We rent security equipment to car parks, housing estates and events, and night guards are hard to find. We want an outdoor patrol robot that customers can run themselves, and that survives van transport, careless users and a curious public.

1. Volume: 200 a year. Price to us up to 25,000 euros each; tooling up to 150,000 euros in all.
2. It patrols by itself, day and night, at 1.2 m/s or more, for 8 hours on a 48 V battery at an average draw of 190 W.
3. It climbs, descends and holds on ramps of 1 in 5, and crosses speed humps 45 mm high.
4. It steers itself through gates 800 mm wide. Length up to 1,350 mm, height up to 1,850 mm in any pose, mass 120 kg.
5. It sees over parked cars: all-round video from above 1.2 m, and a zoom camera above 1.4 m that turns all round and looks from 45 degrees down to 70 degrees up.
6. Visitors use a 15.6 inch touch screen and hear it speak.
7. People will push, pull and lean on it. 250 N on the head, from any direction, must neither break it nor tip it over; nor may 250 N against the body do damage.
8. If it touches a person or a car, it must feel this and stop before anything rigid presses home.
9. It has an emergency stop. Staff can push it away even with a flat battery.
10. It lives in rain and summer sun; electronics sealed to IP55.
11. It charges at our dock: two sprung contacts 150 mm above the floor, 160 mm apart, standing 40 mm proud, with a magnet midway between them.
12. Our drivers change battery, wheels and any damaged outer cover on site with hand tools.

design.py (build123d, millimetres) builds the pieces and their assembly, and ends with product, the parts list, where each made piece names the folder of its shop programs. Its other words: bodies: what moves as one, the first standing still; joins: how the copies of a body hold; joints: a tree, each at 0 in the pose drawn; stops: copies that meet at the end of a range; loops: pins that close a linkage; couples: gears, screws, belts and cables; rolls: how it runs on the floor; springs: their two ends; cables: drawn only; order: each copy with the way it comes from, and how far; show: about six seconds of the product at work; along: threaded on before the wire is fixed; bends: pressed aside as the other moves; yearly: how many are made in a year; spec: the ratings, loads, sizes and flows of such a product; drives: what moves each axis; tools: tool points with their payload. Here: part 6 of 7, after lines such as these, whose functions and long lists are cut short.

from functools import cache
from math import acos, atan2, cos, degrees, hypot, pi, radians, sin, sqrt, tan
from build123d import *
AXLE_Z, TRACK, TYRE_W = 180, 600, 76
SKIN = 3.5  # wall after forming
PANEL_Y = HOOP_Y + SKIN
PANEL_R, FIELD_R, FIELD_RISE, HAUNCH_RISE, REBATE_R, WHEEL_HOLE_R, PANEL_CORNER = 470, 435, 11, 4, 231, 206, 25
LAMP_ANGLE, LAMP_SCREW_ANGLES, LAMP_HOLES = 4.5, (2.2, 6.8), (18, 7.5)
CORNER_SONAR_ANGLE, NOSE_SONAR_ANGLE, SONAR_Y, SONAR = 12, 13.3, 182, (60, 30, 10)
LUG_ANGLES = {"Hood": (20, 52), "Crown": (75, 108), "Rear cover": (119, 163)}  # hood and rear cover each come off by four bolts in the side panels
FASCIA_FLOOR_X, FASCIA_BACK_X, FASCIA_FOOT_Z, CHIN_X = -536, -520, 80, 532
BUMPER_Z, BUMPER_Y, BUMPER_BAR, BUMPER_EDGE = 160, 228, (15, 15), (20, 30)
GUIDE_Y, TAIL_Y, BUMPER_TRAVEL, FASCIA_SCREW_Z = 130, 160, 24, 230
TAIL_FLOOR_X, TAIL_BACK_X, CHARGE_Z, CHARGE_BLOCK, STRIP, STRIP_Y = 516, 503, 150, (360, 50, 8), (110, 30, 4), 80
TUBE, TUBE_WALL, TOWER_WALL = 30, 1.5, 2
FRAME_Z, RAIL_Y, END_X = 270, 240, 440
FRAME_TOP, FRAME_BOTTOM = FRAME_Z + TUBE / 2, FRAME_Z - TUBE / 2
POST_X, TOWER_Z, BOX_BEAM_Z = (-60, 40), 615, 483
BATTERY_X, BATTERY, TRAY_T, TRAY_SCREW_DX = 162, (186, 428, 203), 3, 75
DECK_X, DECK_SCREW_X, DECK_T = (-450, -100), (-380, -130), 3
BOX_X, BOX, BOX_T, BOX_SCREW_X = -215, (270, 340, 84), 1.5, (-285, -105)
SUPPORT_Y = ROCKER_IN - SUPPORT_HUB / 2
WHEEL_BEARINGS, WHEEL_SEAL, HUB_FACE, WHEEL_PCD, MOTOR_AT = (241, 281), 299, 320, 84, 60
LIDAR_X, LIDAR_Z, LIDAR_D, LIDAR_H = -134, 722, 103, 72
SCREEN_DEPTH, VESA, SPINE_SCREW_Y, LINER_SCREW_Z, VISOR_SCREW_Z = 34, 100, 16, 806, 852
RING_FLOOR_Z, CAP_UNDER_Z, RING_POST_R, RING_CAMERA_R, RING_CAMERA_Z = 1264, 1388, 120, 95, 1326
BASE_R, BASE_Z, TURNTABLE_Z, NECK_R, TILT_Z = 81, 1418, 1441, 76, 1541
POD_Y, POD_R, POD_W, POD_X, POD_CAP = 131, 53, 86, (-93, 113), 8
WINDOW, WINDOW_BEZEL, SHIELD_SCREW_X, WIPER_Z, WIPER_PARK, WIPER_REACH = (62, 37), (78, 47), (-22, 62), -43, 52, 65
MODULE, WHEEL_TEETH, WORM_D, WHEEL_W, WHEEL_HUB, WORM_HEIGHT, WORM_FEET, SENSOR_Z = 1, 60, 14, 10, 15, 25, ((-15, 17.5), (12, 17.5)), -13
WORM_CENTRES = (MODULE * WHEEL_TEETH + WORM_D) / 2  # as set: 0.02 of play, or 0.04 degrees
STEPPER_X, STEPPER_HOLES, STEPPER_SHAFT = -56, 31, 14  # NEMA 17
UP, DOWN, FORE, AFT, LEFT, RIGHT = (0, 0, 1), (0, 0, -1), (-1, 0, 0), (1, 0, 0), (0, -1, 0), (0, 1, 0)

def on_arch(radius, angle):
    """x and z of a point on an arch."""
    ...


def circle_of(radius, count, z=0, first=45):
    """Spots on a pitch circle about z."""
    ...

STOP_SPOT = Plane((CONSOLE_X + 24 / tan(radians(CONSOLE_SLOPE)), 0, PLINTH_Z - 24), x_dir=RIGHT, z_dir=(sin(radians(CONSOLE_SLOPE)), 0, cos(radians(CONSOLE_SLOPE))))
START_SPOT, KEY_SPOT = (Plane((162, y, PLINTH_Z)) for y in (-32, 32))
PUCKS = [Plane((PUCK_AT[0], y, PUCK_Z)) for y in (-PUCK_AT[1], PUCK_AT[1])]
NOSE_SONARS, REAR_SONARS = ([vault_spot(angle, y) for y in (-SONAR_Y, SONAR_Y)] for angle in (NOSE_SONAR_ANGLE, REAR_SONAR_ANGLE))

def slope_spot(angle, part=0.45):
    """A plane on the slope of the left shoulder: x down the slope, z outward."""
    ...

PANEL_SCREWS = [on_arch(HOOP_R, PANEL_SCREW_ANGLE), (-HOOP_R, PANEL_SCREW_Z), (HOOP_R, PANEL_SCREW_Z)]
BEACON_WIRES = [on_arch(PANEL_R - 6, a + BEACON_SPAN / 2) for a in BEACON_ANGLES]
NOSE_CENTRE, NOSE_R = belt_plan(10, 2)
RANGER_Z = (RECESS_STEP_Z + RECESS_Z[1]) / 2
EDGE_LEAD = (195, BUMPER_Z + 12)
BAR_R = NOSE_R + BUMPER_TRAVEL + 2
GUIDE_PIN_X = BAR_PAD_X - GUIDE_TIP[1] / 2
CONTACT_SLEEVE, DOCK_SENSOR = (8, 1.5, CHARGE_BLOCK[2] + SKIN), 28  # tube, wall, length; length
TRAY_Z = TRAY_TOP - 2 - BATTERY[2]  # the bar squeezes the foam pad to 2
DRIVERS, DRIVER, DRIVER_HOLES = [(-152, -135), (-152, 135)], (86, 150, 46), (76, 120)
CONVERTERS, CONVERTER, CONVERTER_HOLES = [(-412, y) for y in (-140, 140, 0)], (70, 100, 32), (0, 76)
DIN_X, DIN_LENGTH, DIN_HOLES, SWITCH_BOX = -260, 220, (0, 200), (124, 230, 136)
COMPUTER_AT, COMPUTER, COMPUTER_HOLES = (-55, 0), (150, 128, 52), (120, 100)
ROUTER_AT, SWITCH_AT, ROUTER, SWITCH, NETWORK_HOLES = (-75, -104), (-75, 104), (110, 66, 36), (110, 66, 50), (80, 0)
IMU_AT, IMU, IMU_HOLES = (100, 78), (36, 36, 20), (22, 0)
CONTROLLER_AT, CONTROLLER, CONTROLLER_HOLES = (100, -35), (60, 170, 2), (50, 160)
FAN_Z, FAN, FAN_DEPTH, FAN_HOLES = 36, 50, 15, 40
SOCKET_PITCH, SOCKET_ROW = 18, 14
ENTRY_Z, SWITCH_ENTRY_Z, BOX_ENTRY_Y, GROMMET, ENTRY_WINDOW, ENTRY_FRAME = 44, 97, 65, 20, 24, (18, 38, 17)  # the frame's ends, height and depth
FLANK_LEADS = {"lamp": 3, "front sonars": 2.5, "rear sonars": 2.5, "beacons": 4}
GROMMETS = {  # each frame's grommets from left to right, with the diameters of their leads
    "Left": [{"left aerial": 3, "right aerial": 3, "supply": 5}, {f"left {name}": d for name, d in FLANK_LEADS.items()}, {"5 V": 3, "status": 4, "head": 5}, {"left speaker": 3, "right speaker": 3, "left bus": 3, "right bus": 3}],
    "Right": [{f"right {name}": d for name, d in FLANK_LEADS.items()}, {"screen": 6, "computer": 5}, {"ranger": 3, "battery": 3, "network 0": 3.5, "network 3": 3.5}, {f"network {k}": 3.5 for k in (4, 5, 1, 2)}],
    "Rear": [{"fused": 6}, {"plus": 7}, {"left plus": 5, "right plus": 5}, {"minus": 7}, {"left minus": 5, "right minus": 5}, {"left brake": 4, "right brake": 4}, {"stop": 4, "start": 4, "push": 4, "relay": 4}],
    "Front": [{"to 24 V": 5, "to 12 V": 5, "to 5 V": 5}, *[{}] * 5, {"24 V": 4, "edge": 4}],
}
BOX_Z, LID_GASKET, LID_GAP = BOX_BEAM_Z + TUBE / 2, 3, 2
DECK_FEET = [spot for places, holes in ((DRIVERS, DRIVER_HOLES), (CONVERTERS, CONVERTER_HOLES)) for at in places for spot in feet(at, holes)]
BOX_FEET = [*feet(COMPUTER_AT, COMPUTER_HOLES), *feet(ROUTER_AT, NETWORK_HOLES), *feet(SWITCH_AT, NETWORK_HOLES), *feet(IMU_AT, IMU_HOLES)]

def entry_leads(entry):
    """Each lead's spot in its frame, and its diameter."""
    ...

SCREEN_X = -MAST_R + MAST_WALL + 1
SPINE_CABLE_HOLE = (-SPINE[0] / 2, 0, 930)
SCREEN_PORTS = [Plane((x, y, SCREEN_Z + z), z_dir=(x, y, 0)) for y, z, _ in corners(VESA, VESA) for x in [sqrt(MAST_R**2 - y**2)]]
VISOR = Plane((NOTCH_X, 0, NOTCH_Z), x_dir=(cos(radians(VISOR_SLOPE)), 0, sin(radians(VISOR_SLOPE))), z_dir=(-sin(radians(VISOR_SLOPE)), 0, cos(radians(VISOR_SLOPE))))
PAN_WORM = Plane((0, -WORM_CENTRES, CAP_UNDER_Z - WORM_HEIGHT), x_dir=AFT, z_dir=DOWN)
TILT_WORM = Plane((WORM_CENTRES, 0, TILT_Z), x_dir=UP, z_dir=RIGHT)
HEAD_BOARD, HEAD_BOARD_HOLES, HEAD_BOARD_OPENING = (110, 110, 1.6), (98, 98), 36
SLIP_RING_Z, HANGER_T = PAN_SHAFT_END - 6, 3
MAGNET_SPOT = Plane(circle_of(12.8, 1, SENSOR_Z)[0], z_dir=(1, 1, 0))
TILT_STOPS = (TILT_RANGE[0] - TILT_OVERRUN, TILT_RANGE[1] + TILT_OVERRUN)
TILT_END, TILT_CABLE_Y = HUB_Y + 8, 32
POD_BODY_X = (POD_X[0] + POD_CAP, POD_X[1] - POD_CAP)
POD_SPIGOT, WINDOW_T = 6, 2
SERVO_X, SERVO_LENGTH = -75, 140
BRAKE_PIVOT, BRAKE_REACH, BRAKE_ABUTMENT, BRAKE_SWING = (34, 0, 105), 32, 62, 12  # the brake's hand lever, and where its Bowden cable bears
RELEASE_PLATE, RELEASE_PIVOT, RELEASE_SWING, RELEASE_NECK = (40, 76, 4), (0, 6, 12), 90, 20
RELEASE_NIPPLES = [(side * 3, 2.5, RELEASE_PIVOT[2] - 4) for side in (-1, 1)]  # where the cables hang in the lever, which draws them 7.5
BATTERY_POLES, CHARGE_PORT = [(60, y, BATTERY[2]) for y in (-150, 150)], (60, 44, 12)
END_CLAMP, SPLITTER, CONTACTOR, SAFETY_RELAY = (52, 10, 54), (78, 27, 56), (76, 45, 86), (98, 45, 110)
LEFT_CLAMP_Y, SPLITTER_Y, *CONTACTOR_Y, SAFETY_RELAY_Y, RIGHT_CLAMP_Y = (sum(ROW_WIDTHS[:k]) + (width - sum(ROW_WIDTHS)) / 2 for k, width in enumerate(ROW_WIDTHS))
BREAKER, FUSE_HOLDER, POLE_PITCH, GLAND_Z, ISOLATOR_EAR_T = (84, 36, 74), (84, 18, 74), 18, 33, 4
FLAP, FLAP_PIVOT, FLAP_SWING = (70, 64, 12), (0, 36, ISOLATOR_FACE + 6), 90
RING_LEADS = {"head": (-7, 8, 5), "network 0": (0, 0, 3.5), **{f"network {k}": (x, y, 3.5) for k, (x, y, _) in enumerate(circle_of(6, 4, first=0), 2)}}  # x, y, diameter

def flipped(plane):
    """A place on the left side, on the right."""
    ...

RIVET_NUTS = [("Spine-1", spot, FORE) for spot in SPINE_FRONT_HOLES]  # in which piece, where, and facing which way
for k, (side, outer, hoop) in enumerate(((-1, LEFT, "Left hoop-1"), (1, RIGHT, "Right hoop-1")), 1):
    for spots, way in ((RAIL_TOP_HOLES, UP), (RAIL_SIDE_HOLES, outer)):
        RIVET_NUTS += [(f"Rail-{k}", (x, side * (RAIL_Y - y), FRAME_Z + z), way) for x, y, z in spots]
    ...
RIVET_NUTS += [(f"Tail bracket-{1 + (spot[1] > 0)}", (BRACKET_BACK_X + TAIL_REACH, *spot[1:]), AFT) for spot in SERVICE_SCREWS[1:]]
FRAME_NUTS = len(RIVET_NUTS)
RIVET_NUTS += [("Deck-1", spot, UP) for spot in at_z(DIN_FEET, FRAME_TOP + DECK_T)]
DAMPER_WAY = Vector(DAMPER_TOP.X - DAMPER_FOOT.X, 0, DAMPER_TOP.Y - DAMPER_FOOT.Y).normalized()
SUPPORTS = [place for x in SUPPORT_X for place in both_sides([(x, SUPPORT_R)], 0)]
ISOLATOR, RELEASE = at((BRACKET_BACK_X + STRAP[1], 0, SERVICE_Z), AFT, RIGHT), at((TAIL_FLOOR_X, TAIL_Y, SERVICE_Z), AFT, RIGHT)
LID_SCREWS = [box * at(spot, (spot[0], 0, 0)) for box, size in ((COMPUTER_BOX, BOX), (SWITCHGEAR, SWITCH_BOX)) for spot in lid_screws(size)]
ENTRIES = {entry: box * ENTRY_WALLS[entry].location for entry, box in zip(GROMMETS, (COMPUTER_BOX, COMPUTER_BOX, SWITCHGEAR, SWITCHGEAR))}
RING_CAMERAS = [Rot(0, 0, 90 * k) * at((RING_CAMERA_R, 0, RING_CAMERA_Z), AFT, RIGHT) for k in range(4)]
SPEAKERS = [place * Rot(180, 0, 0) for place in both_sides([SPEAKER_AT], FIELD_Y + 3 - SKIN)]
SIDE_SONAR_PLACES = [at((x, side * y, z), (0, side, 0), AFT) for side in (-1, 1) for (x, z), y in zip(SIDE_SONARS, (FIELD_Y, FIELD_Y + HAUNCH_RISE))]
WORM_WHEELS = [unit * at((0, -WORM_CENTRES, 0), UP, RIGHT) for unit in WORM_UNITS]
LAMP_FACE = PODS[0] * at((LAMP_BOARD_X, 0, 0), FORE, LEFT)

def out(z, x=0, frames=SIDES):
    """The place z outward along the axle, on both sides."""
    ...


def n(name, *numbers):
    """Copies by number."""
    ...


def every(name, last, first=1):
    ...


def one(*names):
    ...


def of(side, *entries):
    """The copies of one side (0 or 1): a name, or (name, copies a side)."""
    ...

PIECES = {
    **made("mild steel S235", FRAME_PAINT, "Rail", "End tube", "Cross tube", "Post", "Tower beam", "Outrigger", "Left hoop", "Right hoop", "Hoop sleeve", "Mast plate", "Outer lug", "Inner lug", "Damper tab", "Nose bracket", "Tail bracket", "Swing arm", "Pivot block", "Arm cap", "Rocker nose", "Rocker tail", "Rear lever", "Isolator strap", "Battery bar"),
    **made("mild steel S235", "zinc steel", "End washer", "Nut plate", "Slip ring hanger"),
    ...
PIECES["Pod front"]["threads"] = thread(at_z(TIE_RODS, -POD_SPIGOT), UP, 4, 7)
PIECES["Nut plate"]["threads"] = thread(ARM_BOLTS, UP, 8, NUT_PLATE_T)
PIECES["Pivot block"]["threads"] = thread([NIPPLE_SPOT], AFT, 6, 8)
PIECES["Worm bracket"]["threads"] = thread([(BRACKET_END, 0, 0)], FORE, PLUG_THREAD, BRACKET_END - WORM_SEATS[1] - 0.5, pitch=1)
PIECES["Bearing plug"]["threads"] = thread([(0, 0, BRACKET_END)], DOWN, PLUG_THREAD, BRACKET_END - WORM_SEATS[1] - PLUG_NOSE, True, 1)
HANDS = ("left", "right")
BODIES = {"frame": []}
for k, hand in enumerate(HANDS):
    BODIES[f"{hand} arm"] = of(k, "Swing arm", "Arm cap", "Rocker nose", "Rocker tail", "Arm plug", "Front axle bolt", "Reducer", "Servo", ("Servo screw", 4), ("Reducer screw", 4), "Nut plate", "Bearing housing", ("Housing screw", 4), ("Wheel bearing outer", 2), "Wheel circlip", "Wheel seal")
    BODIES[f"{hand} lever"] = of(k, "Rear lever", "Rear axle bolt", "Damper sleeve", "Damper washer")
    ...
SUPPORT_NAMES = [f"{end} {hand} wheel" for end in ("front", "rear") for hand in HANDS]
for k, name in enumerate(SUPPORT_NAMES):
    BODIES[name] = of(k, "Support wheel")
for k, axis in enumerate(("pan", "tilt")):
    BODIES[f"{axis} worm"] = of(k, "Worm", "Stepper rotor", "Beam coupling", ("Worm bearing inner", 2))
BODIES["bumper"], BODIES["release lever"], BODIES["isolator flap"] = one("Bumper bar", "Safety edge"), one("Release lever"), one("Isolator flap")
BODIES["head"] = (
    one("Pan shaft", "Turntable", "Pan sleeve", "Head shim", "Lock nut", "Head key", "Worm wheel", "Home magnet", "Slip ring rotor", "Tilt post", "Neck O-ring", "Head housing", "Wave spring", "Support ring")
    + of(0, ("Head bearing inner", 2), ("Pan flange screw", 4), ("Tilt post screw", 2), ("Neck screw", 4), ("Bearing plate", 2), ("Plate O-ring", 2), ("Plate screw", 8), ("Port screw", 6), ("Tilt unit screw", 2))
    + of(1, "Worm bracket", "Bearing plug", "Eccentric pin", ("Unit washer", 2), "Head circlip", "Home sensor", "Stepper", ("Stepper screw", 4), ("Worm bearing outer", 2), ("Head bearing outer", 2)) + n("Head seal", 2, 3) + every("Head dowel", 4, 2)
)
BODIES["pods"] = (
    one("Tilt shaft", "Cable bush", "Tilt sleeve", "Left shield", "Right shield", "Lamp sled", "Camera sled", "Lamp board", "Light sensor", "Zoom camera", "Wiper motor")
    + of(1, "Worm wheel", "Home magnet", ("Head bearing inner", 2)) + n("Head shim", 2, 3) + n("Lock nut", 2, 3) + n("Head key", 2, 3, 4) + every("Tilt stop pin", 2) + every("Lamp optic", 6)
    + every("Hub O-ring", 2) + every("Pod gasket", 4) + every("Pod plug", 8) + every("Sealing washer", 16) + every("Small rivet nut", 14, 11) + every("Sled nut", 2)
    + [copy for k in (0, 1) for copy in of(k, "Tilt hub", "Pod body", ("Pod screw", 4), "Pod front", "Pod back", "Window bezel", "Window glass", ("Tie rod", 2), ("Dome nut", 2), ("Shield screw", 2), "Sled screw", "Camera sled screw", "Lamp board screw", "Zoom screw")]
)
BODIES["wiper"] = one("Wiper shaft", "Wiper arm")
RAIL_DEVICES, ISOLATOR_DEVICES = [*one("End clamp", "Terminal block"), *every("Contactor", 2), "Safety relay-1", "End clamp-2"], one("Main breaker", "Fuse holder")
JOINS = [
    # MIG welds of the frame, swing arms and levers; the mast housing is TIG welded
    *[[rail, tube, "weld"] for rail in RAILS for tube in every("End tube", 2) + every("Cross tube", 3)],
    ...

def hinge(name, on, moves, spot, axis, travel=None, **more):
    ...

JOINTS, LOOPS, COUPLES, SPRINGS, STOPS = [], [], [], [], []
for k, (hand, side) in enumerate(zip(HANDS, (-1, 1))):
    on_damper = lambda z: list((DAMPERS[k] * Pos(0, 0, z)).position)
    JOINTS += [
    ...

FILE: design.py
for name, place, carrier in zip(SUPPORT_NAMES, out(SUPPORT_Y, frames=SUPPORTS), ("left arm", "right arm", "left lever", "right lever")):
    JOINTS.append(hinge(name, carrier, name, place.position, LEFT))
LOOPS.append({"between": ["bumper", "right guide"], "type": "slot", "at": [GUIDE_PIN_X, GUIDE_Y, BUMPER_Z], "axis": list(UP), "along": list(RIGHT)})
JOINTS += [
    hinge("bumper", "left guide", "bumper", (GUIDE_PIN_X, -GUIDE_Y, BUMPER_Z), UP),
    hinge("brake release", "frame", "release lever", (RELEASE * Pos(RELEASE_PIVOT)).position, LEFT, (0, RELEASE_SWING), holds_by=one("Release lever", "Release base")),
    hinge("isolator flap", "frame", "isolator flap", (ISOLATOR * Pos(FLAP_PIVOT)).position, LEFT, (0, FLAP_SWING), holds_by="hand"),
    hinge("pan", "frame", "head", (0, 0, BASE_Z), UP, (-180, 180)),
    hinge("tilt", "head", "pods", (0, 0, TILT_Z), RIGHT, TILT_STOPS),
    hinge("pan worm", "frame", "pan worm", PAN_WORM.origin, PAN_WORM.x_dir),
    hinge("tilt worm", "head", "tilt worm", TILT_WORM.origin, TILT_WORM.x_dir),
    hinge("wiper", "pods", "wiper", (POD_X[0], POD_Y, TILT_Z + WIPER_Z), AFT, (0, 2 * WIPER_PARK)),
]
COUPLES += [{"follows": f"{axis} worm", "drive": axis, "ratio": ratio, "between": of(k, "Worm", "Worm wheel")} for k, (axis, ratio) in enumerate((("pan", -WHEEL_TEETH), ("tilt", WHEEL_TEETH)))]
STOPS += [{"joint": "tilt", "at": angle, "between": of(k, "Tilt stop pin") + one("Tilt post")} for k, angle in enumerate(TILT_STOPS)]
STOPS += [{"joint": "brake release", "at": angle, "between": one("Release lever", "Release base")} for angle in (0, RELEASE_SWING)]
STOPS += [{"joint": "isolator flap", "at": angle, "between": one("Isolator flap", "Isolator cover")} for angle in (0, FLAP_SWING)]


def put(what, way=None, travel=60):
    """A step of the order: copies, or a group, and the way they come from."""
    step = {"put": [what] if isinstance(what, str) else what}
    return {**step, "from": list(way), "travel": travel} if way else step


def moved(what, *path):
    return {"put": [what] if isinstance(what, str) else what, "path": [list(move) for move in path]}


def group(name, *steps):
    return {"group": name, "steps": list(steps)}


def bearing(name, number):
    return n(f"{name} bearing inner", number) + n(f"{name} bearing outer", number)


def drive_steps(k):
    hand, side = HANDS[k], (-1, 1)[k]
    outer, inner, mine = (0, side, 0), (0, -side, 0), lambda *entries: of(k, *entries)
    bushed = lambda i: [*(put(n(name, 2 * i + j), way) for name in ("Pivot bush", "Pivot O-ring") for j, way in enumerate((inner, outer), 1)), put(of(i, "Pivot sleeve"), outer, 100)]
    hung = lambda what, i: [put(what, DOWN, 200), put(of(i, "Pivot screw"), outer, 130), put(of(i, "Pivot nut"), inner, 25)]
    return [
        group(f"{hand} hub unit", put(mine("Wheel shaft")), put(bearing("Wheel", 2 * k + 1), outer, 100), put(mine("Bearing spacer"), outer, 100), put(bearing("Wheel", 2 * k + 2), outer), put(mine("Wheel shim"), outer),
              put(mine(("Wheel key", 2)), AFT, 12), put(mine("Bearing housing"), inner, 130), put(mine("Wheel circlip"), outer), put(mine("Wheel seal"), outer)),
        group(f"{hand} gearmotor", put(mine("Reducer", "Reducer output", "Reducer input")), put(mine("Servo", "Servo rotor", "Brake lever"), FORE), put(mine(("Servo screw", 4)), FORE, 160)),
        group(f"{hand} drive", put(mine("Swing arm")), put(mine("Pivot block", "Rocker tail"), DOWN), put(mine("Arm cap"), FORE), put(mine("Rocker nose"), FORE), put(mine("Grease nipple"), FORE, 20), *bushed(k), put(f"@{hand} gearmotor", inner),
              moved(mine(("Reducer screw", 4)), (0, side * 20, 0), (100, 0, 0)), put(mine("Nut plate"), AFT, 100), put(mine("Coupling"), outer, 100), put(f"@{hand} hub unit", outer), put(mine(("Housing screw", 4)), outer, 90),
              put(mine("Wheel hub"), outer), put(mine("End washer"), outer), put(mine("Hub screw"), outer), put(mine("Arm plug"), AFT, 40),
              put(mine("Support hub", "Support wheel"), inner), put(mine("Front axle bolt"), inner, 90), put(mine("Axle nut"), outer)),
        group(f"{hand} lever", put(mine("Rear lever")), put(of(k + 2, "Pivot block"), inner), put(of(k + 2, "Grease nipple"), UP), *bushed(k + 2)),
        group(f"{hand} strut", put(mine("Damper body", "Damper rod", "Bump stop")), put(mine("Wheel spring"), tuple(DAMPER_WAY), 220), put(mine("Preload ring"), tuple(DAMPER_WAY)), put(mine("Damper sleeve"), inner)),
        *hung(f"@{hand} lever", k + 2), *hung(f"@{hand} drive", k), put(mine("Link", ("Link ball", 2)), outer, 120), put(mine(("Link bolt", 2)), outer),
        put(f"@{hand} strut", DOWN, 230), put(mine("Damper nut"), UP, 40), put(mine("Damper bolt"), outer),
        put(of(k + 2, "Support hub", "Support wheel"), DOWN, 160), put(mine("Rear axle bolt"), inner, 145), put(mine("Damper washer"), outer), put(of(k + 2, "Axle nut"), outer),
        put(mine("Wheel liner"), outer, 120), put(mine(("Liner screw", 2)), outer, 90),
    ]


def worm_steps(k):
    unit, name = (PAN_WORM, TILT_WORM)[k], ("pan", "tilt")[k]
    back, mine = tuple(-unit.x_dir), lambda *entries: of(k, *entries)
    return [
        group(f"{name} worm", put(mine("Worm")), put(bearing("Worm", 2 * k + 1), back, 20), put(bearing("Worm", 2 * k + 2), tuple(unit.x_dir), 20)),
        group(f"{name} unit", put(mine("Worm bracket")), put(f"@{name} worm", tuple(unit.x_dir), 80), put(mine("Bearing plug"), tuple(unit.x_dir)), put(mine("Beam coupling"), back),
              put(mine("Stepper", "Stepper rotor"), back, 40), put(mine(("Stepper screw", 4)), tuple(unit.x_dir), 100), put(mine("Home sensor"), tuple(unit.y_dir))),
    ]


def pod_steps(k):
    hand, side = HANDS[k], (-1, 1)[k]
    outer, mine = (0, side, 0), lambda *entries: of(k, *entries)
    nose = [put(one("Wiper motor", "Wiper shaft"), AFT), put("Wiper arm-1", FORE)] if k else [put("Light sensor-1", AFT)]
    load = [put("Zoom camera-1", UP), put(every("Zoom screw", 2), DOWN)] if k else [put(every("Sled nut", 2), AFT, 20), put("Lamp board-1", FORE), put(every("Lamp board screw", 2), FORE), put(every("Lamp optic", 6), FORE)]
    return [
        group(f"{hand} pod front", put(mine("Pod front")), put(mine("Window glass"), FORE), put(mine("Window bezel"), FORE), *nose, put(mine(("Tie rod", 2)), AFT), put(n("Pod gasket", 1 + k), AFT, 220)),
        group(f"{hand} pod body", put(mine("Pod body")), put(n("Small rivet nut", 11 + 2 * k, 12 + 2 * k), outer, 15)),
        group(f"{hand} pod back", put(mine("Pod back")), put(n("Pod gasket", 3 + k), FORE), put(one("Camera sled" if k else "Lamp sled"), FORE), moved(every("Camera sled screw" if k else "Sled screw", 2), (-14, 0, 0), (0, 0, 70)), *load),
    ], [
        put("Support ring-1" if k else "Wave spring-1", outer), put(bearing("Head", 3 + k), outer), *[put("Head circlip-2", outer)] * k, put(n("Head seal", 2 + k), outer), put(mine(("Port screw", 3)), outer), put(n("Head shim", 2 + k), outer),
        moved(n("Head key", 2 + 2 * k), (4.5, 0, 0), (0, side * 50, 0)), put(mine("Tilt hub"), outer), put(n("Lock nut", 2 + k), outer), put(mine("Hub O-ring"), outer), put(f"@{hand} pod body", outer),
        put(mine(("Sealing washer", 4)), outer, 110), put(mine(("Pod screw", 4)), outer, 110), put(mine(("Pod plug", 4)), outer),
        put(f"@{hand} pod front", FORE, 230), put(f"@{hand} pod back", AFT, 230), put(n("Sealing washer", 9 + 2 * k, 10 + 2 * k), AFT), put(mine(("Dome nut", 2)), AFT),
        put(n("Sealing washer", 13 + 2 * k, 14 + 2 * k), outer), put(one(f"{hand.title()} shield"), UP, 100), put(mine(("Shield screw", 2)), outer),
    ]

def side_steps(k):
    hand, side = HANDS[k].title(), (-1, 1)[k]
    outer, inner, mine = (0, side, 0), (0, -side, 0), lambda *entries: of(k, *entries)
    normal = lambda angle, way=1: tuple(way * v for v in (slope_spot(angle), flipped(slope_spot(angle)))[k].z_dir)
    return [
        group(f"{hand} lamp", put(f"{hand} lamp housing-1"), put(mine("Corner lamp"), normal(LAMP_ANGLE)), put(f"{hand} lamp lens-1", normal(LAMP_ANGLE))),
        group(f"{hand} side", put(f"{hand} panel-1"), put(mine(("Small rivet nut", 5)), outer), put(mine("Speaker"), inner), put(mine(("Speaker screw", 4)), outer),
              put(mine(("Side sonar", 2)), outer), put(mine(("Beacon strip", 2)), outer), put(mine("Blue lens", "Red lens"), outer)),
        group(f"{hand} flank", put(f"{hand} shoulder-1"), put(mine("Shoulder seal"), inner), put(mine("Corner buffer"), FORE), put(f"@{hand} side", outer), put(f"@{hand} lamp", normal(LAMP_ANGLE)), put(n("Sonar", 5 + k), normal(CORNER_SONAR_ANGLE)),
              *(put(n(name, 2 * k + 1 + i), normal(angle, -1), 30) for name in ("Lamp washer", "Lamp screw") for i, angle in enumerate(LAMP_SCREW_ANGLES))),
        put(f"@{hand} flank", outer, 150), put(every("Panel bush", 7 * k + 3, 7 * k + 1), outer), put(mine(("Panel screw", len(PANEL_SCREWS))), outer),
        put(mine("Rim", "Tyre"), outer, 120), put(mine(("Wheel bolt", 4)), outer), put(f"{hand} wheel cover-1", outer), put(mine(("Cover screw", 5)), outer),
    ]


def cover_steps(k, *fittings):
    """A cover with its four lugs bonded in."""
    name, numbers = list(LUG_ANGLES)[k], (2 * k + 1, 2 * k + 2)
    lugs = [step for side, more in ((-1, 0), (1, 6)) for step in (put(n("Cover lug", *(v + more for v in numbers)), (0, side, 0)), put(n("Lug insert", *(v + more for v in numbers)), (0, -side, 0), 20))]
    way, travel = (((-1, 0, 0.6), 400), (UP, 700), ((1, 0, 0.6), 400))[k]
    bolt, left, right = (("Cover bolt", 1, 5), ("Crown bolt", 1, 3), ("Cover bolt", 3, 7))[k]
    bushes = [put(n("Panel bush", first, first + 1), side) for first, side in ((left + 3, LEFT), (right + 6, RIGHT)) if bolt == "Cover bolt"]
    return [group(name, put(one(name)), *lugs, *fittings), put(f"@{name}", way, travel), *bushes, put(n(bolt, left, left + 1), LEFT, 90), put(n(bolt, right, right + 1), RIGHT, 90)]


def sonar_steps(spots, first):
    return [put(n("Sonar", first + k), tuple(spot.z_dir)) for k, spot in enumerate(spots)]


ORDER = [
    put("Rail-1"), put(every("Cross tube", 3), UP), put("Rail-2", UP), put(every("End tube", 2), UP), put(every("Outer lug", 4), DOWN), put(every("Inner lug", 4), DOWN),
    put(every("Nose bracket", 2), FORE), put(every("Tail bracket", 2) + every("Isolator strap", 2), AFT), put(every("Post", 4), UP), put("Cross tube-4", FORE), put(every("Damper tab", 4), FORE), put(every("Outrigger", 2), FORE),
    put(every("Tower beam", 2), UP), put("Mast plate-1", UP), put("Left hoop-1", LEFT), put("Right hoop-1", RIGHT), put(every("Hoop sleeve", 6), LEFT, 70), put(every("Hoop sleeve", 12, 7), RIGHT, 70),
    put(n("Guide bush", 1, 2) + one("Grommet"), FORE), put(n("Guide bush", 3, 4), AFT, 20),
    group("lidar", put("Lidar bracket-1"), put(every("Lidar dowel", 2), UP), put(one("Lidar", "Lidar window"), UP), put("Lidar screw-1", DOWN)),
    put("Spine-1", UP), put(every("Spine bolt", 4), DOWN, 40),
    *(put([f"Rivet nut-{k}" for k, nut in enumerate(RIVET_NUTS[:FRAME_NUTS], 1) if nut[2] == way], way, 15) for way in (UP, DOWN, LEFT, RIGHT, FORE, AFT)),
    put("@lidar", FORE, 100), put(n("Lidar foot screw", 1, 2), LEFT), put(n("Lidar foot screw", 3, 4), RIGHT),
    *drive_steps(0), *drive_steps(1),
    moved("Battery tray-1", (0, 0, 215), (500, 0, 0)), put(every("Tray screw", 4), UP, 20),
    put("Belly pan-1", DOWN, 250), put(every("Pan screw", 4), DOWN, 30),
    group("switch box", put("Switch box-1"), put(n("Lid nut", 5, 6) + n("Entry nut", 7, 8), AFT, 20), put(every("Lid pin", 2) + n("Entry nut", 5, 6), FORE, 20)),
    group("switch lid", put("Switch lid-1"), put("Switch gasket-1", DOWN)),
    group("deck", put("Deck-1"), put(every("Rivet nut", len(RIVET_NUTS), FRAME_NUTS + 1), UP), put(every("Servo driver", 2) + one("Converter 24 V", "Converter 12 V", "Converter 5 V"), UP), put(every("Deck unit screw", len(DECK_FEET)), DOWN),
          put("@switch box", UP), put("DIN rail-1", UP, 150), put(every("Rail screw", 2), UP, 150), *(put(device, UP, 150) for device in RAIL_DEVICES),
          put("Rear entry frame-1", AFT), put(n("Entry screw", 5, 6), AFT), put("Front entry frame-1", FORE), put(n("Entry screw", 7, 8), FORE)),
    group("computer box", put("Computer box-1"), put(every("Standoff", 4), DOWN), put(n("Lid nut", 1, 2), AFT, 20), put(n("Lid nut", 3, 4) + every("Entry nut", 4), FORE, 20), put(every("Fan", 2), UP, 100),
          put(every("Fan screw", 4), LEFT), put(every("Fan screw", 8, 5), RIGHT), put("Fan hood-1", LEFT), put("Fan hood-2", RIGHT),
          put(one("Computer", "Router", "Ethernet switch", "Inertial unit"), UP, 100), put(every("Box unit screw", len(BOX_FEET)), DOWN), put("Controller board-1", UP, 100), put(every("Board screw", 4), UP, 100)),
    group("lid", put("Computer lid-1"), put("Lid gasket-1", DOWN)),
    moved("@computer box", (0, 0, 5), (-400, 0, 0)), put(every("Box screw", 4), UP, 100),
    group("front fascia", put("Front fascia-1"), put("Ranger-1", FORE), put(every("Ranger screw", 2), AFT)), put("@front fascia", FORE, 100), put(every("Fascia screw", 2), FORE, 100),
    group("bumper", put("Bumper bar-1"), put(every("Guide rod", 2), AFT), put(every("Guide pin", 2), UP), put("Safety edge-1", FORE), put(every("Bumper spring", 2), AFT, 150)),
    put("@bumper", FORE, 200), put(every("Guide washer", 2), AFT, 20), put(every("Guide screw", 2), AFT, 20),
    group("rear fascia", put("Rear fascia-1"), put("Charge block-1", AFT), put("Dock sensor-1", AFT), put("Dock nut-1", FORE), put(every("Contact sleeve", 4), AFT), put(every("Charge strip", 2), AFT), put(every("Strip screw", 4), AFT),
          put(every("Ring lug", 2) + every("Contact washer", 2), FORE), put(every("Spring washer", 4), FORE), put(every("Strip nut", 4), FORE)),
    put("Isolator box-1", AFT, 100), put(every("Isolator screw", 4), AFT, 100), *(put(device, AFT, 100) for device in ISOLATOR_DEVICES),
    put("@rear fascia", AFT, 100), put(every("Block screw", 2) + n("Fascia screw", 3) + one("Tow eye"), AFT), put("Tow nut-1", FORE, 20),
    put(one("Isolator cover", "Isolator flap"), AFT), put(every("Isolator cover screw", 4), AFT), put(one("Release base", "Release lever"), AFT), put(every("Release screw", 2), AFT),
    *cover_steps(1, put(one("Front seam strip", "Rear seam strip"), DOWN), put("Lidar seal-1", UP), put(every("Antenna", 2) + one("Start button", "Key switch"), UP), put(every("Puck nut", 2) + every("Switch ring", 2), DOWN),
                 put("Stop button-1", tuple(STOP_SPOT.z_dir)), put("Stop ring-1", tuple(-STOP_SPOT.z_dir))),
    put(every("Notch spacer", 2), UP, 60), put("Notch liner-1", UP, 100), put(every("Notch screw", 2), FORE, 80),
    group("visor", put("Visor-1"), put("Visor plate-1", tuple(-VISOR.z_dir), 50), put(every("Visor plate screw", 4), tuple(-VISOR.z_dir))), put("@visor", UP, 100), put(every("Visor screw", 2), FORE, 40),
    put(every("Screen bracket", 2), FORE), put(n("Screen bracket screw", 1, 2), RIGHT), put(n("Screen bracket screw", 3, 4), LEFT),
    group("mast housing", put("Left mast half-1"), put("Right mast half-1", RIGHT), put("Mast top-1", UP)), put("@mast housing", UP, 600),
    group("screen", put("Screen-1"), put("Screen bezel-1", FORE), put("Bezel seal-1", FORE)), put("@screen", FORE), put(every("Screen screw", 4), AFT, 260), *(put(n("Mast plug", k), tuple(port.z_dir)) for k, port in enumerate(SCREEN_PORTS, 1)),
    group("camera carrier", put("Camera carrier-1"), put(every("Standoff", 8, 5), DOWN), *(step for k, way in enumerate((AFT, RIGHT, FORE, LEFT)) for step in (put(n("Ring camera", k + 1), way), put(n("Camera screw", 2 * k + 1, 2 * k + 2), tuple(-Vector(way)), 30)))),
    group("collar", put("Ring collar-1"), put(every("Post O-ring", 4), UP), put(every("Ring post", 4), UP), put(every("Post screw", 4), DOWN), put(every("Post O-ring", 8, 5), UP), put("Collar O-ring-1", DOWN)),
    put("@collar", UP), put("@camera carrier", UP, 150), put(every("Collar bolt", 4), UP, 150), put("Ring gland-1", UP, 150), put("Head board-1", UP, 150), put(every("Board screw", 8, 5), UP, 150), put("Ring gasket-1", UP, 150), put("Ring window-1", UP, 150), put("Ring gasket-2", UP),
    *worm_steps(0), *worm_steps(1), *pod_steps(0)[0], *pod_steps(1)[0],
    *(group(f"{axis} wheel", put(of(k, "Worm wheel")), put(of(k, "Home magnet"), tuple(Plane(WORM_WHEELS[k] * MAGNET_SPOT.location).z_dir), 30), *[put(every("Tilt stop pin", 2), LEFT)] * k) for k, axis in enumerate(("pan", "tilt"))),
    group("tilt shaft", put("Tilt shaft-1"), put("Cable bush-1", DOWN), put("Head key-3", AFT), put("@tilt wheel", LEFT, 120), put("Tilt sleeve-1", LEFT, 120)),
    group("pedestal", put("Pedestal-1"), put(bearing("Head", 1), UP), put("Pan sleeve-1", UP), put(bearing("Head", 2), UP), put("Head circlip-1", UP), put("Head seal-1", UP), put("Pedestal O-ring-1", DOWN)),
    *(group(f"{hand} plate", put(of(k, "Bearing plate")), put(of(k, "Plate O-ring"), (0, 1 - 2 * k, 0))) for k, hand in enumerate(HANDS)),
    group("head", put("Turntable-1"), put("Pan shaft-1", UP, 120), put(every("Pan flange screw", 4), UP), put("Neck O-ring-1", UP), put(n("Head dowel", 3, 4), UP), put("Tilt post-1", UP), put(every("Tilt post screw", 2), DOWN),
          put("@tilt unit", RIGHT), put(of(1, "Head dowel", "Eccentric pin", ("Unit washer", 2)), RIGHT), put(every("Tilt unit screw", 2), RIGHT), put("Head housing-1", UP, 200), put(every("Neck screw", 4), DOWN),
          put("@pedestal", DOWN, 120), put("Ring cap-1", DOWN, 80), put(every("Pedestal bolt", 3), DOWN), put("Head shim-1", DOWN), put("Head key-1", LEFT, 20), put("@pan wheel", DOWN), put("Lock nut-1", DOWN),
          moved("@pan unit", (0, -17, 0), (0, 0, -100)), put(of(0, "Head dowel", "Eccentric pin", ("Unit washer", 2)), DOWN), put(every("Pan unit screw", 2) + n("Pedestal bolt", 4), DOWN), put("Slip ring hanger-1", DOWN), put(every("Hanger screw", 2), DOWN, 80), put(one("Slip ring", "Slip ring rotor"), DOWN), put(every("Slip ring screw", 3), DOWN),
          # The slip ring's leads are picked up through the barrel's open ends, and drawn on through the tilt shaft, before their plug housings are clipped on
          moved("@tilt shaft", (-4, 0, 0), (0, 220, 0)), put("@left plate", LEFT), put(every("Plate screw", 4), LEFT), put("@right plate", RIGHT), put(every("Plate screw", 8, 5), RIGHT), *pod_steps(0)[1], *pod_steps(1)[1]),
    put("@head", UP, 150), put(every("Cap screw", 4), UP, 40),
    *side_steps(0), *side_steps(1),
    # Deck and battery go in last, as they come out for service: through the openings of hood and rear cover
    moved("@deck", (0, 0, 12), (-500, 0, 0)), put(every("Deck screw", 4), UP, 30),
    {**moved("@switch lid", (5.5, 0, -0.8), (0, 0, 22), (-400, 0, 0)), "turn": {"at": list(LID_SCREWS[6].position + Vector(2.75, 0, 1.5)), "axis": list(RIGHT), "angle": 9}}, put(n("Lid screw", 5, 6), FORE),
    # With screen, head, flanks and deck plugged in, the computer box is shut: its frames and rear screws through the rear cover's opening, its lid through the hood's
    put(one("Left entry frame", "Right entry frame"), AFT), put(every("Entry screw", 4), AFT), moved("@lid", (0, 0, 20), (-400, 0, 0)), put(n("Lid screw", 1, 2), FORE), put(n("Lid screw", 3, 4), AFT, 20),
    *cover_steps(0, put("Hood trim-1", FORE), *sonar_steps(NOSE_SONARS, 1)),
    group("battery bar", put("Battery bar-1"), put("Battery pad-1", DOWN)),
    moved("Battery-1", (0, 0, 215), (500, 0, 0)), moved("@battery bar", (0, 0, 30), (500, 0, 0)), put(every("Bar screw", 2), UP, 50), *cover_steps(2, *sonar_steps(REAR_SONARS, 3)),
]


def lead(d, colour, *way):
    """A cable through corners, which it rounds. A body's name stands before the corners that move with it; from one body to the next it hangs free."""
    body, spots = "frame", []
    for item in way:
        body, spots = (item, spots) if isinstance(item, str) else (body, [*spots, (body, Vector(item))])
    legs = [b - a for (_, a), (_, b) in zip(spots, spots[1:])]
    turns = [0, *(tan(radians(a.get_angle(b)) / 2) for a, b in zip(legs, legs[1:])), 0]
    through = [(*spots[0], legs[0])]
    for k, (body, corner) in enumerate(spots[1:-1], 1):
        radius = min(3.5 * d, *((legs[i].length - 0.5) / max(turns[i] + turns[i + 1], 0.001) for i in (k - 1, k)))
        for leg, side, neighbour in ((legs[k - 1], -1, spots[k - 1]), (legs[k], 1, spots[k + 1])):
            if neighbour[0] == body:
                through.append((body, corner + leg.normalized() * side * radius * turns[k], leg))
    through.append((*spots[-1], legs[-1]))
    return {"d": d, "finish": f"{colour} rubber", "through": [[body, [round(v, 2) for v in spot], [round(v, 3) for v in leg.normalized()]] for body, spot, leg in through]}


def pair(apart, *way):
    """A red and a black core side by side."""
    return [lead(1.6, colour, *(item if isinstance(item, str) else Vector(item) + Vector(apart) * side / 2 for item in way)) for side, colour in ((-1, "red"), (1, "black"))]


# Sockets and terminals
DECK_Z, FLOOR_Z = FRAME_TOP + DECK_T, BOX_Z + BOX_T
PLUG_H, PLUG_LENGTH, TERMINAL_Z, BOX_LEAD_Z, SWITCH_LEAD_Z = 7, 30, DECK_Z + BOX_T + 50, BOX_Z + ENTRY_Z, DECK_Z + SWITCH_ENTRY_Z
CONTROLLER_PLUGS = {"supply": (-8, -77), **{name: (-23, y) for name, y in (("left", -58), ("5 V", -40), ("status", -26), ("head", -7), ("right", 16), ("network", 34), ("fans", 46), ("inertial", 61))}}
CONTROLLER_MODULE = (18, 30)
HEAD_PLUGS = {"supply": (-40, 12), "stepper": (-40, -15), "sensor": (40, -28), "slip ring": (40, 6)}
LAMP_PLUGS = {"supply": (22, 8), "sensor": (22, -22)}  # on the board's back, beside its sled
ENTRY_SPOTS = {name: (place * Pos(spot)).position for entry, place in ENTRIES.items() for name, (spot, _) in entry_leads(entry).items()}
LOOM_Y = RAIL_Y - TUBE / 2 - 5.5  # between the rails and the battery's way out


def socket(middle, size, floor, k, dy=0, dz=0):
    """The bottom of socket k, counted from the middle, of a cased unit."""
    return Vector(middle[0] + size[0] / 2 - 2, middle[1] + SOCKET_PITCH * k + dy, floor + size[2] / 2 - 2 + dz)


def boxed(middle, size, k, row):
    return socket((BOX_X + middle[0], middle[1]), size, FLOOR_Z, k, dz=SOCKET_ROW * row)


def plug(name, dy=0):
    x, y = CONTROLLER_PLUGS[name]
    return Vector(BOX_X + CONTROLLER_AT[0] + x, CONTROLLER_AT[1] + y + dy, BOX_Z + 16 + CONTROLLER[2] + PLUG_H)


def head_plug(name):
    return Vector(*HEAD_PLUGS[name], RING_FLOOR_Z + 16 + HEAD_BOARD[2] + PLUG_H)


def shifted(spot, x=None, y=None, z=None):
    """The spot with some of its coordinates replaced."""
    return Vector(*(old if new is None else new for old, new in zip(Vector(spot), (x, y, z))))


def entering(name, outside):
    """From x outside the computer box, in through that lead's grommet."""
    return [shifted(ENTRY_SPOTS[name], x=x) for x in (outside, BOX_X + BOX[0] / 2 - 14)]


def to_plug(name, spot, outside=-30):
    """Into the computer box, and down on a plug of the controller board."""
    return [*entering(name, outside), *down_to(spot, BOX_LEAD_Z + 5)]


def to_socket(name, spot, outside=-30):
    """Into the computer box, over the controller board, and into a socket with a plug's length straight before it."""
    return [*entering(name, outside), shifted(spot, x=spot.X + PLUG_LENGTH + 25, z=BOX_LEAD_Z), *into(spot, PLUG_LENGTH)]


def to_terminal(name, device, outside, far=False):
    """From x outside the switch box, in through that lead's grommet, and down on a device's near or far terminal."""
    start = shifted(ENTRY_SPOTS[name], x=outside)
    way = 1 if outside > DIN_X else -1
    return [start, *down_to(terminal(device, start.Y, -way if far else way) - Vector(way * (start.Z - SWITCH_LEAD_Z), 0, 0), start.Z)]


def to_isolator(side, k, x):
    """From x under the frame, aft past the isolator's side, and in through the gland of pole k."""
    end = (ISOLATOR * Pos(side * BREAKER[0] / 2, k * POLE_PITCH, GLAND_Z)).position
    return [shifted(end, x=x, y=side * 108), shifted(end, y=side * 108), end]


def along_rail(side, z, x, low):
    """Aft from the tower beside the battery at z, and down behind it at x."""
    return [Vector(POST_X[1] - TUBE, side * LOOM_Y, z), Vector(x, side * LOOM_Y, z), Vector(x, side * LOOM_Y, low)]


def plugged(spot, d):
    """The last leg into a socket that faces the rear, with room for the plug and the bend behind it."""
    return into(spot, PLUG_LENGTH + 3.5 * d)


def into(spot, run=14):
    """The last leg into a socket that faces the rear."""
    return [spot + Vector(run, 0, 0), spot]


def down_to(spot, z):
    return [shifted(spot, z=z), spot]


def up_to_box(start, z, way):
    """From a spot over the deck up to z, aft under the computer box, and up to its entry frame."""
    return [shifted(start, z=z), shifted(way[0], z=z), *way]


def behind(spot, depth, run=14):
    """The last leg to the tail of a part that sits in a shell."""
    return [spot.origin - spot.z_dir * (depth + run), spot.origin - spot.z_dir * depth]


def terminal(device, y, end):
    """On a rail device's front (-1) or rear (1) shoulder."""
    return Vector(DIN_X + end * (device[0] / 2 - 9), y, TERMINAL_Z)


def bridge(start, end, z):
    """From one terminal to another, over the devices."""
    return [*down_to(start, z)[::-1], *down_to(end, z)]


def battery_port(y):
    return Vector(BATTERY_X + CHARGE_PORT[0], y, TRAY_Z + BATTERY[2] + CHARGE_PORT[2])


def power_cables():
    cables = []
    for k, (colour, sign, side) in enumerate((("red", "plus", -1), ("black", "minus", 1))):
        pole = Vector(BATTERY_POLES[k]) + Vector(BATTERY_X, 0, TRAY_Z + 16)
        inlet, outlet = to_isolator(-1, k - 1, 400 - 12 * k), to_isolator(1, k - 1, 388 + 12 * k)
        cables.append(lead(7, colour, *bridge(pole, inlet[0], 355)[:-1], *inlet))
        cables.append(lead(7, colour, *to_terminal(sign, CONTACTOR, -30, far=True)[::-1], *along_rail(1, SWITCH_LEAD_Z + 10 * k, outlet[0].X, outlet[0].Z), *outlet))
        for driver, hand, way in zip(DRIVERS, HANDS, (-1, 1)):
            feed = plugged(socket(driver, DRIVER, DECK_Z, -2 * way, 3.5 * side), 5)
            cables.append(lead(5, colour, *to_terminal(f"{hand} {sign}", CONTACTOR, -160)[::-1], shifted(feed[0], z=SWITCH_LEAD_Z - 16), *feed))
        lug = Vector(TAIL_FLOOR_X - SKIN - 3.4, side * (STRIP_Y + 35), CHARGE_Z + 22)
        cables.append(lead(6, colour, *bridge(lug, battery_port(9 * side), 335)))
        cables.append(lead(2.5, colour, *((ISOLATOR * Pos(BREAKER[0] / 2 + x, i * POLE_PITCH, GLAND_Z + 11 * side)).position for x, i in ((0, k - 1), (14, k - 1), (14, 1), (0, 1)))))
    fused = to_isolator(-1, 1, 376)
    cables.append(lead(6, "orange", *to_terminal("fused", SPLITTER, -30)[::-1], *along_rail(-1, SWITCH_LEAD_Z, fused[0].X, fused[0].Z), *fused))
    for converter, name in zip(CONVERTERS, GROMMETS["Front"][0]):
        cables.append(lead(5, "orange", *to_terminal(name, SPLITTER, -368)[::-1], *plugged(socket(converter, CONVERTER, DECK_Z, -0.5), 5)))
    outlets = [socket(converter, CONVERTER, DECK_Z, 0.5) for converter in CONVERTERS]
    first, second, dock = outlets[1] + Vector(0, -3.5, 0), outlets[1] + Vector(0, 3.5, 0), Vector(TAIL_FLOOR_X + CHARGE_BLOCK[2] - DOCK_SENSOR, 0, CHARGE_Z)
    return cables + [
        lead(4, "red", *behind(KEY_SPOT, 28, 40)[::-1], *down_to(battery_port(0), 380)),
        lead(3, "grey", dock, shifted(dock, x=410), shifted(dock, x=410, z=345), *down_to(battery_port(-18), 345)),
        lead(3, "grey", battery_port(18), *up_to_box(battery_port(18), 460, to_socket("battery", boxed(COMPUTER_AT, COMPUTER, 2.5, -0.5), -10))),
        lead(4, "blue", *plugged(outlets[0], 4)[::-1], *to_terminal("24 V", SAFETY_RELAY, -368)),
        lead(5, "yellow", *plugged(first, 5)[::-1], *up_to_box(plugged(first, 5)[0], 444, to_plug("supply", plug("supply") + Vector(0, 0, 4)))),
        lead(5, "yellow", *plugged(second, 5)[::-1], *up_to_box(plugged(second, 5)[0], 444, to_socket("computer", boxed(COMPUTER_AT, COMPUTER, 2.5, 0.5)))),
        lead(3, "purple", *plugged(outlets[2], 3)[::-1], *up_to_box(shifted(outlets[2], x=-356), 454, to_plug("5 V", plug("5 V")))),
    ]


def drive_cables(k):
    side, driver = (-1, 1)[k], DRIVERS[k]
    cables = []
    for d, colour, x, place, z in ((7, "orange", -135, 0, 360), (5, "green", -155, -1, 346)):
        start, end = Vector(x, side * (MOTOR_AT - 37), AXLE_Z + 12), socket(driver, DRIVER, DECK_Z, side * place)
        cables.append(lead(d, colour, f"{HANDS[k]} arm", start, shifted(start, z=232), "frame", shifted(start, y=side * 4, x=x + 12, z=262), shifted(start, y=side * 12, x=x + 12, z=z), shifted(plugged(end, d)[0], z=z), *plugged(end, d)))
    brake, bus = (plugged(socket(driver, DRIVER, DECK_Z, place * side), d) for place, d in ((2, 4), (1, 3)))
    pull = Vector(SERVO_X - BRAKE_PIVOT[2] + 3.5, side * (MOTOR_AT + BRAKE_PIVOT[0] + BRAKE_REACH), AXLE_Z)
    nipple = (RELEASE * Pos(RELEASE_NIPPLES[k])).position
    return cables + [
        lead(5, "black", f"{HANDS[k]} brake lever", pull, f"{HANDS[k]} arm", shifted(pull, x=SERVO_X - BRAKE_ABUTMENT - 10), shifted(pull, x=-90), shifted(pull, x=-62, z=240),
             "frame", shifted(pull, x=-25, z=320), *along_rail(side, 365, 345, nipple.Z), shifted(nipple, x=420), shifted(nipple, x=TAIL_FLOOR_X), "release lever", nipple),
        lead(4, "blue", *to_terminal(f"{HANDS[k]} brake", SAFETY_RELAY, -165)[::-1], shifted(brake[0], z=SWITCH_LEAD_Z + 16), *brake),
        lead(3, "blue", *bridge(terminal(SAFETY_RELAY, SAFETY_RELAY_Y, -1) + Vector(6 - 12 * k, 0, 0), terminal(CONTACTOR, CONTACTOR_Y[k] + 12, -1), 412 - 44 * k)),
        lead(3, "grey", *bus[::-1], *up_to_box(bus[0], 420, to_socket(f"{HANDS[k]} bus", boxed(COMPUTER_AT, COMPUTER, side / 2, -0.5)))),
    ]


def stop_cables():
    edge = Vector(NOSE_CENTRE - sqrt((BAR_R + BUMPER_BAR[0] - 6) ** 2 - EDGE_LEAD[0] ** 2), *EDGE_LEAD)
    status, release = to_terminal("relay", SAFETY_RELAY, -165), (RELEASE * Pos(0, -4, -RELEASE_NECK)).position
    return [
        lead(4, "yellow", *behind(STOP_SPOT, 40, 20)[::-1], (120, 60, 420), *to_terminal("stop", SAFETY_RELAY, -60)),
        lead(4, "green", *behind(START_SPOT, 28, 40)[::-1], (130, 70, 414), *to_terminal("start", SAFETY_RELAY, -60)),
        lead(4, "blue", *behind(KEY_SPOT, 28, 30)[::-1], (140, 80, 408), *to_terminal("push", SAFETY_RELAY, -60)),
        lead(3, "yellow", *behind(STOP_SPOT, 40, 30)[::-1], *along_rail(1, 410, 360, release.Z), shifted(release, x=420), release),
        lead(4, "yellow", "bumper", edge, shifted(edge, x=-515), "frame", shifted(edge, x=-470, y=205, z=235), shifted(edge, x=-470, y=205, z=SWITCH_LEAD_Z), *to_terminal("edge", SAFETY_RELAY, -400)),
        lead(4, "grey", *status[::-1], *up_to_box(status[0], 436, to_plug("status", plug("status"), -20))),
    ]


def flank_cables(k):
    side, hand = (-1, 1)[k], HANDS[k]
    spot = lambda angle: (slope_spot(angle), flipped(slope_spot(angle)))[k]
    arch = lambda radius, angle, y=285: Vector(on_arch(radius, angle)[0], side * y, on_arch(radius, angle)[1])
    front, rear = (Plane(place) for place in SIDE_SONAR_PLACES[2 * k:2 * k + 2])
    blue, red = (Plane((x, side * (PANEL_Y + SKIN), z), z_dir=(0, side, 0)) for x, z in BEACON_WIRES)

    def leaving(i):
        way = to_plug(f"{hand} {list(FLANK_LEADS)[i]}", plug(hand, 4 * i - 6), -16 + 5 * i)
        return [*way[::-1], shifted(way[0], y=side * 285)]
    speaker = Plane(SPEAKERS[k] * Rot(180, 0, 0))
    sound = to_socket(f"{hand} speaker", boxed(COMPUTER_AT, COMPUTER, side / 2, 0.5), 10)
    aerial = to_socket(f"{hand} aerial", boxed(ROUTER_AT, ROUTER, side / 2, 0.5), -30)
    stud = PUCKS[k].origin + Vector(0, 0, -14)
    return [
        lead(3, "white", *leaving(0), arch(415, 55), arch(415, 20), arch(480, 15, 270), *behind(spot(LAMP_ANGLE), 16, 22)),
        lead(2.5, "grey", *leaving(1), *behind(front, 16, 39)),
        lead(2.5, "grey", *behind(front, 16, 30)[::-1], arch(425, 19, 292), arch(478, 15, 280), *behind(spot(CORNER_SONAR_ANGLE), 16, 10)),
        lead(2.5, "grey", *behind(spot(CORNER_SONAR_ANGLE), 16, 18)[::-1], *behind(NOSE_SONARS[k], 16, 30)),
        lead(2.5, "grey", *leaving(2), *behind(rear, 16, 43)),
        lead(2.5, "grey", *behind(rear, 16, 60)[::-1], *behind(REAR_SONARS[k], 16, 40)),
        lead(4, "white", *leaving(3), arch(420, 114), arch(PANEL_R - 6, 119), *behind(blue, 0, 22)),
        lead(4, "white", *behind(blue, 0, 24)[::-1], arch(474, 141, 305), *behind(red, 0, 24)),
        lead(3, "black", *behind(speaker, 38, 30)[::-1], shifted(sound[0], x=80, y=side * 200), *sound),
        lead(3, "black", stud, shifted(stud, z=670), shifted(stud, x=-8, z=650), shifted(stud, x=-8, z=580), *aerial),
    ]


def box_cables():
    top = BOX_Z + 68
    router, switch = (lambda k: boxed(ROUTER_AT, ROUTER, k, -0.5)), (lambda k: boxed(SWITCH_AT, SWITCH, k, -1))
    over = lambda spot, z: [shifted(into(spot, PLUG_LENGTH + 10)[0], z=z), *into(spot, PLUG_LENGTH + 10)]
    inertial, ranger = Vector(BOX_X + IMU_AT[0], IMU_AT[1] - 8, FLOOR_Z + IMU[2]), Vector(FASCIA_FLOOR_X, 0, RANGER_Z)
    usb = Vector(BOX_X + CONTROLLER_AT[0] + CONTROLLER_MODULE[0], CONTROLLER_AT[1] + CONTROLLER_MODULE[1] - 23, plug("status").Z - 3)
    return [
        lead(3, "blue", *over(boxed(COMPUTER_AT, COMPUTER, -1.5, 0.5), top)[::-1], *over(switch(-1), top)),
        lead(3, "blue", *over(router(0.5), top + 4)[::-1], shifted(switch(0), x=-180, y=0, z=top + 4), *over(switch(0), top + 4)),
        lead(2.5, "red", *down_to(plug("network", -2.5), top - 4)[::-1], *over(router(-0.5), top - 4)),
        lead(2.5, "red", *down_to(plug("network", 2.5), top - 8)[::-1], *over(switch(1), top - 8)),
        *(lead(2, "red", *bridge(plug("fans", side), Vector(BOX_X, side * (BOX[1] / 2 - 9), BOX_Z + FAN_Z + FAN / 2), top + 8)) for side in (-1, 1)),
        lead(3, "grey", *bridge(plug("inertial"), inertial, top - 28)),
        lead(3, "black", usb, usb + Vector(0, -PLUG_LENGTH, 0), shifted(usb, y=usb.Y - PLUG_LENGTH, z=top - 12), *over(boxed(COMPUTER_AT, COMPUTER, -2.5, 0.5), top - 12)),
        lead(3, "black", ranger, shifted(ranger, x=-480), *up_to_box(shifted(ranger, x=-480), 436, to_socket("ranger", boxed(COMPUTER_AT, COMPUTER, 1.5, -0.5), -20))),
    ]


def mast_cables():
    def riser(way, x, y, *_):
        return [*way[::-1], Vector(x, y, 585)]
    network = lambda i: to_socket(f"network {i}", boxed(SWITCH_AT, SWITCH, i % 3 - 1, 1 - i // 3), -40)
    lidar, screen, (head_x, head_y, _) = Vector(LIDAR_X + 36, 0, LIDAR_Z), Vector(SCREEN_X + SCREEN_DEPTH, 0, SPINE_CABLE_HOLE[2]), RING_LEADS["head"]
    cables = [
        lead(3.5, "blue", *riser(network(0), *RING_LEADS["network 0"]), (0, 0, SLIP_RING_Z - 34)),
        lead(3.5, "blue", *network(1)[::-1], shifted(network(1)[0], z=593), *down_to(lidar, 593)),
        lead(6, "black", *riser(to_socket("screen", boxed(COMPUTER_AT, COMPUTER, 1.5, 0.5), -40), -6, -9), shifted(screen, x=-6, y=-4), screen),
        lead(5, "yellow", *riser(to_plug("head", plug("head"), -40), head_x, head_y), (head_x, head_y, 1308), *down_to(head_plug("supply"), 1308)),
    ]
    for k, camera in enumerate(RING_CAMERAS, 2):
        back, (x, y, _) = camera.position, RING_LEADS[f"network {k}"]
        cables.append(lead(3.5, "blue", *riser(network(k), x, y), (x, y, 1290), shifted(back * 0.45, z=back.Z), back))
    return cables


def head_cables():
    top = TURNTABLE_Z + 5
    rising = lambda k, z: [Vector(*circle_of(2.7, 4)[k][:2], height) for height in (SLIP_RING_Z + 14, z)]
    pan_stepper, stator = PAN_WORM.from_local_coords((STEPPER_X - 26, 0, 21)), Vector(11, 0, SLIP_RING_Z - 25)
    pan_sensor, tilt_sensor = (unit.from_local_coords((0, 17.5, SENSOR_Z)) for unit in (PAN_WORM, TILT_WORM))
    lamp_plug, sensor_plug = (Plane(LAMP_FACE).from_local_coords((*spot, -PLUG_H + 1)) for spot in LAMP_PLUGS.values())
    daylight, wiper = (Vector(POD_BODY_X[0] + POD_SPIGOT + tail, y, TILT_Z + WIPER_Z) for y, tail in ((-POD_Y - 4.5, 4), (POD_Y, 30)))

    def to_pod(k, side):
        x, y = 1.5 * side, TILT_CABLE_Y - 0.6 * side
        return ["head", *rising(k, top + 16), (-30 + x, TILT_CABLE_Y + 2 * side, top + 30), "pods", (x, y, TILT_Z - 40), (x, y, TILT_Z + 1.5), (x, side * (TILT_END + 8), TILT_Z)]
    zoom = Vector(30, POD_Y, TILT_Z)
    return [
        lead(3, "black", *down_to(head_plug("stepper"), 1305)[::-1], *down_to(pan_stepper, 1322)),
        lead(2, "grey", *down_to(head_plug("sensor"), 1305)[::-1], shifted(pan_sensor, y=-80, x=30, z=1330), shifted(pan_sensor, y=-80, x=30, z=1360), shifted(pan_sensor, y=-61), pan_sensor),
        lead(5, "black", *down_to(head_plug("slip ring"), stator.Z)[::-1], stator),
        lead(3, "black", "head", *rising(3, TILT_Z + STEPPER_X - 26), (WORM_CENTRES - 21, -1.9, TILT_Z + STEPPER_X - 26)),
        lead(2, "grey", "head", *rising(0, top + 16), (4, 32, top + 28), (44, 32, TILT_Z - 36), shifted(tilt_sensor, x=61.2, y=28), shifted(tilt_sensor, x=61.2), tilt_sensor),
        *pair((1.2, 1.2, 1.2), *to_pod(2, -1), (-30, lamp_plug.Y - 6, lamp_plug.Z), shifted(lamp_plug, x=-45), lamp_plug),
        lead(3.5, "blue", *to_pod(1, 1), (55, TILT_END + 8, TILT_Z), shifted(zoom, x=55), zoom),
        lead(2, "grey", "pods", daylight, shifted(daylight, y=sensor_plug.Y + 6), *(shifted(sensor_plug, x=x, y=sensor_plug.Y - 13) for x in (daylight.X, -42)), shifted(sensor_plug, x=-42), sensor_plug),
        lead(2, "grey", "head", (0, 0, SLIP_RING_Z + 14), (0, 0, top + 16), (-27, TILT_CABLE_Y, top + 30), "pods", (-1, TILT_CABLE_Y + 2, TILT_Z - 40), (-1, TILT_CABLE_Y + 2, TILT_Z - 1),
             (-1, TILT_END + 7, TILT_Z - 1), (-4, TILT_END + 7, TILT_Z - 37), shifted(wiper, x=-25), wiper),
    ]


product = {
    "name": "Outdoor security patrol robot",
    "yearly": 200,

    "pieces": PIECES,
    "bodies": BODIES,
    "joins": JOINS,
    "joints": JOINTS,
    "stops": STOPS,
    "loops": LOOPS,
    "couples": COUPLES,
    "springs": SPRINGS,
    "bends": [of(k, "Bump stop", "Damper body") for k in (0, 1)],
    "rolls": {"along": list(FORE), "wheels": [["left wheel", "Tyre-1"], ["right wheel", "Tyre-2"], *([name, f"Support wheel-{k}"] for k, name in enumerate(SUPPORT_NAMES, 1))]},
    # Wheels: 1.27 N m x 40 x 0.9, the peak cut to the reducer's rating; a slope of 15 degrees asks 33. Head: 0.12 N m at speed and 0.22 slowly, x 60 x 0.4; the worms lock themselves, and stall at 40 N on a pod's end.
    "drives": [
        *({"joint": f"{hand} wheel", "by": of(k, "Servo", "Servo rotor"), "rated": 46, "peak": 110, "speed": 450, "brake": True} for k, hand in enumerate(HANDS)),
        {"joint": "pan", "by": of(0, "Stepper", "Stepper rotor"), "rated": 3, "peak": 5, "speed": 60, "brake": False},
        {"joint": "tilt", "by": of(1, "Stepper", "Stepper rotor"), "rated": 3, "peak": 5, "speed": 30, "brake": False},
        {"joint": "wiper", "by": one("Wiper motor", "Wiper shaft"), "rated": 0.05, "peak": 0.1, "speed": 180, "brake": False},
    ],
    "tools": [{"on": "Zoom camera-1", "at": [POD_X[0], POD_Y, TILT_Z], "payload_kg": 0.5}],
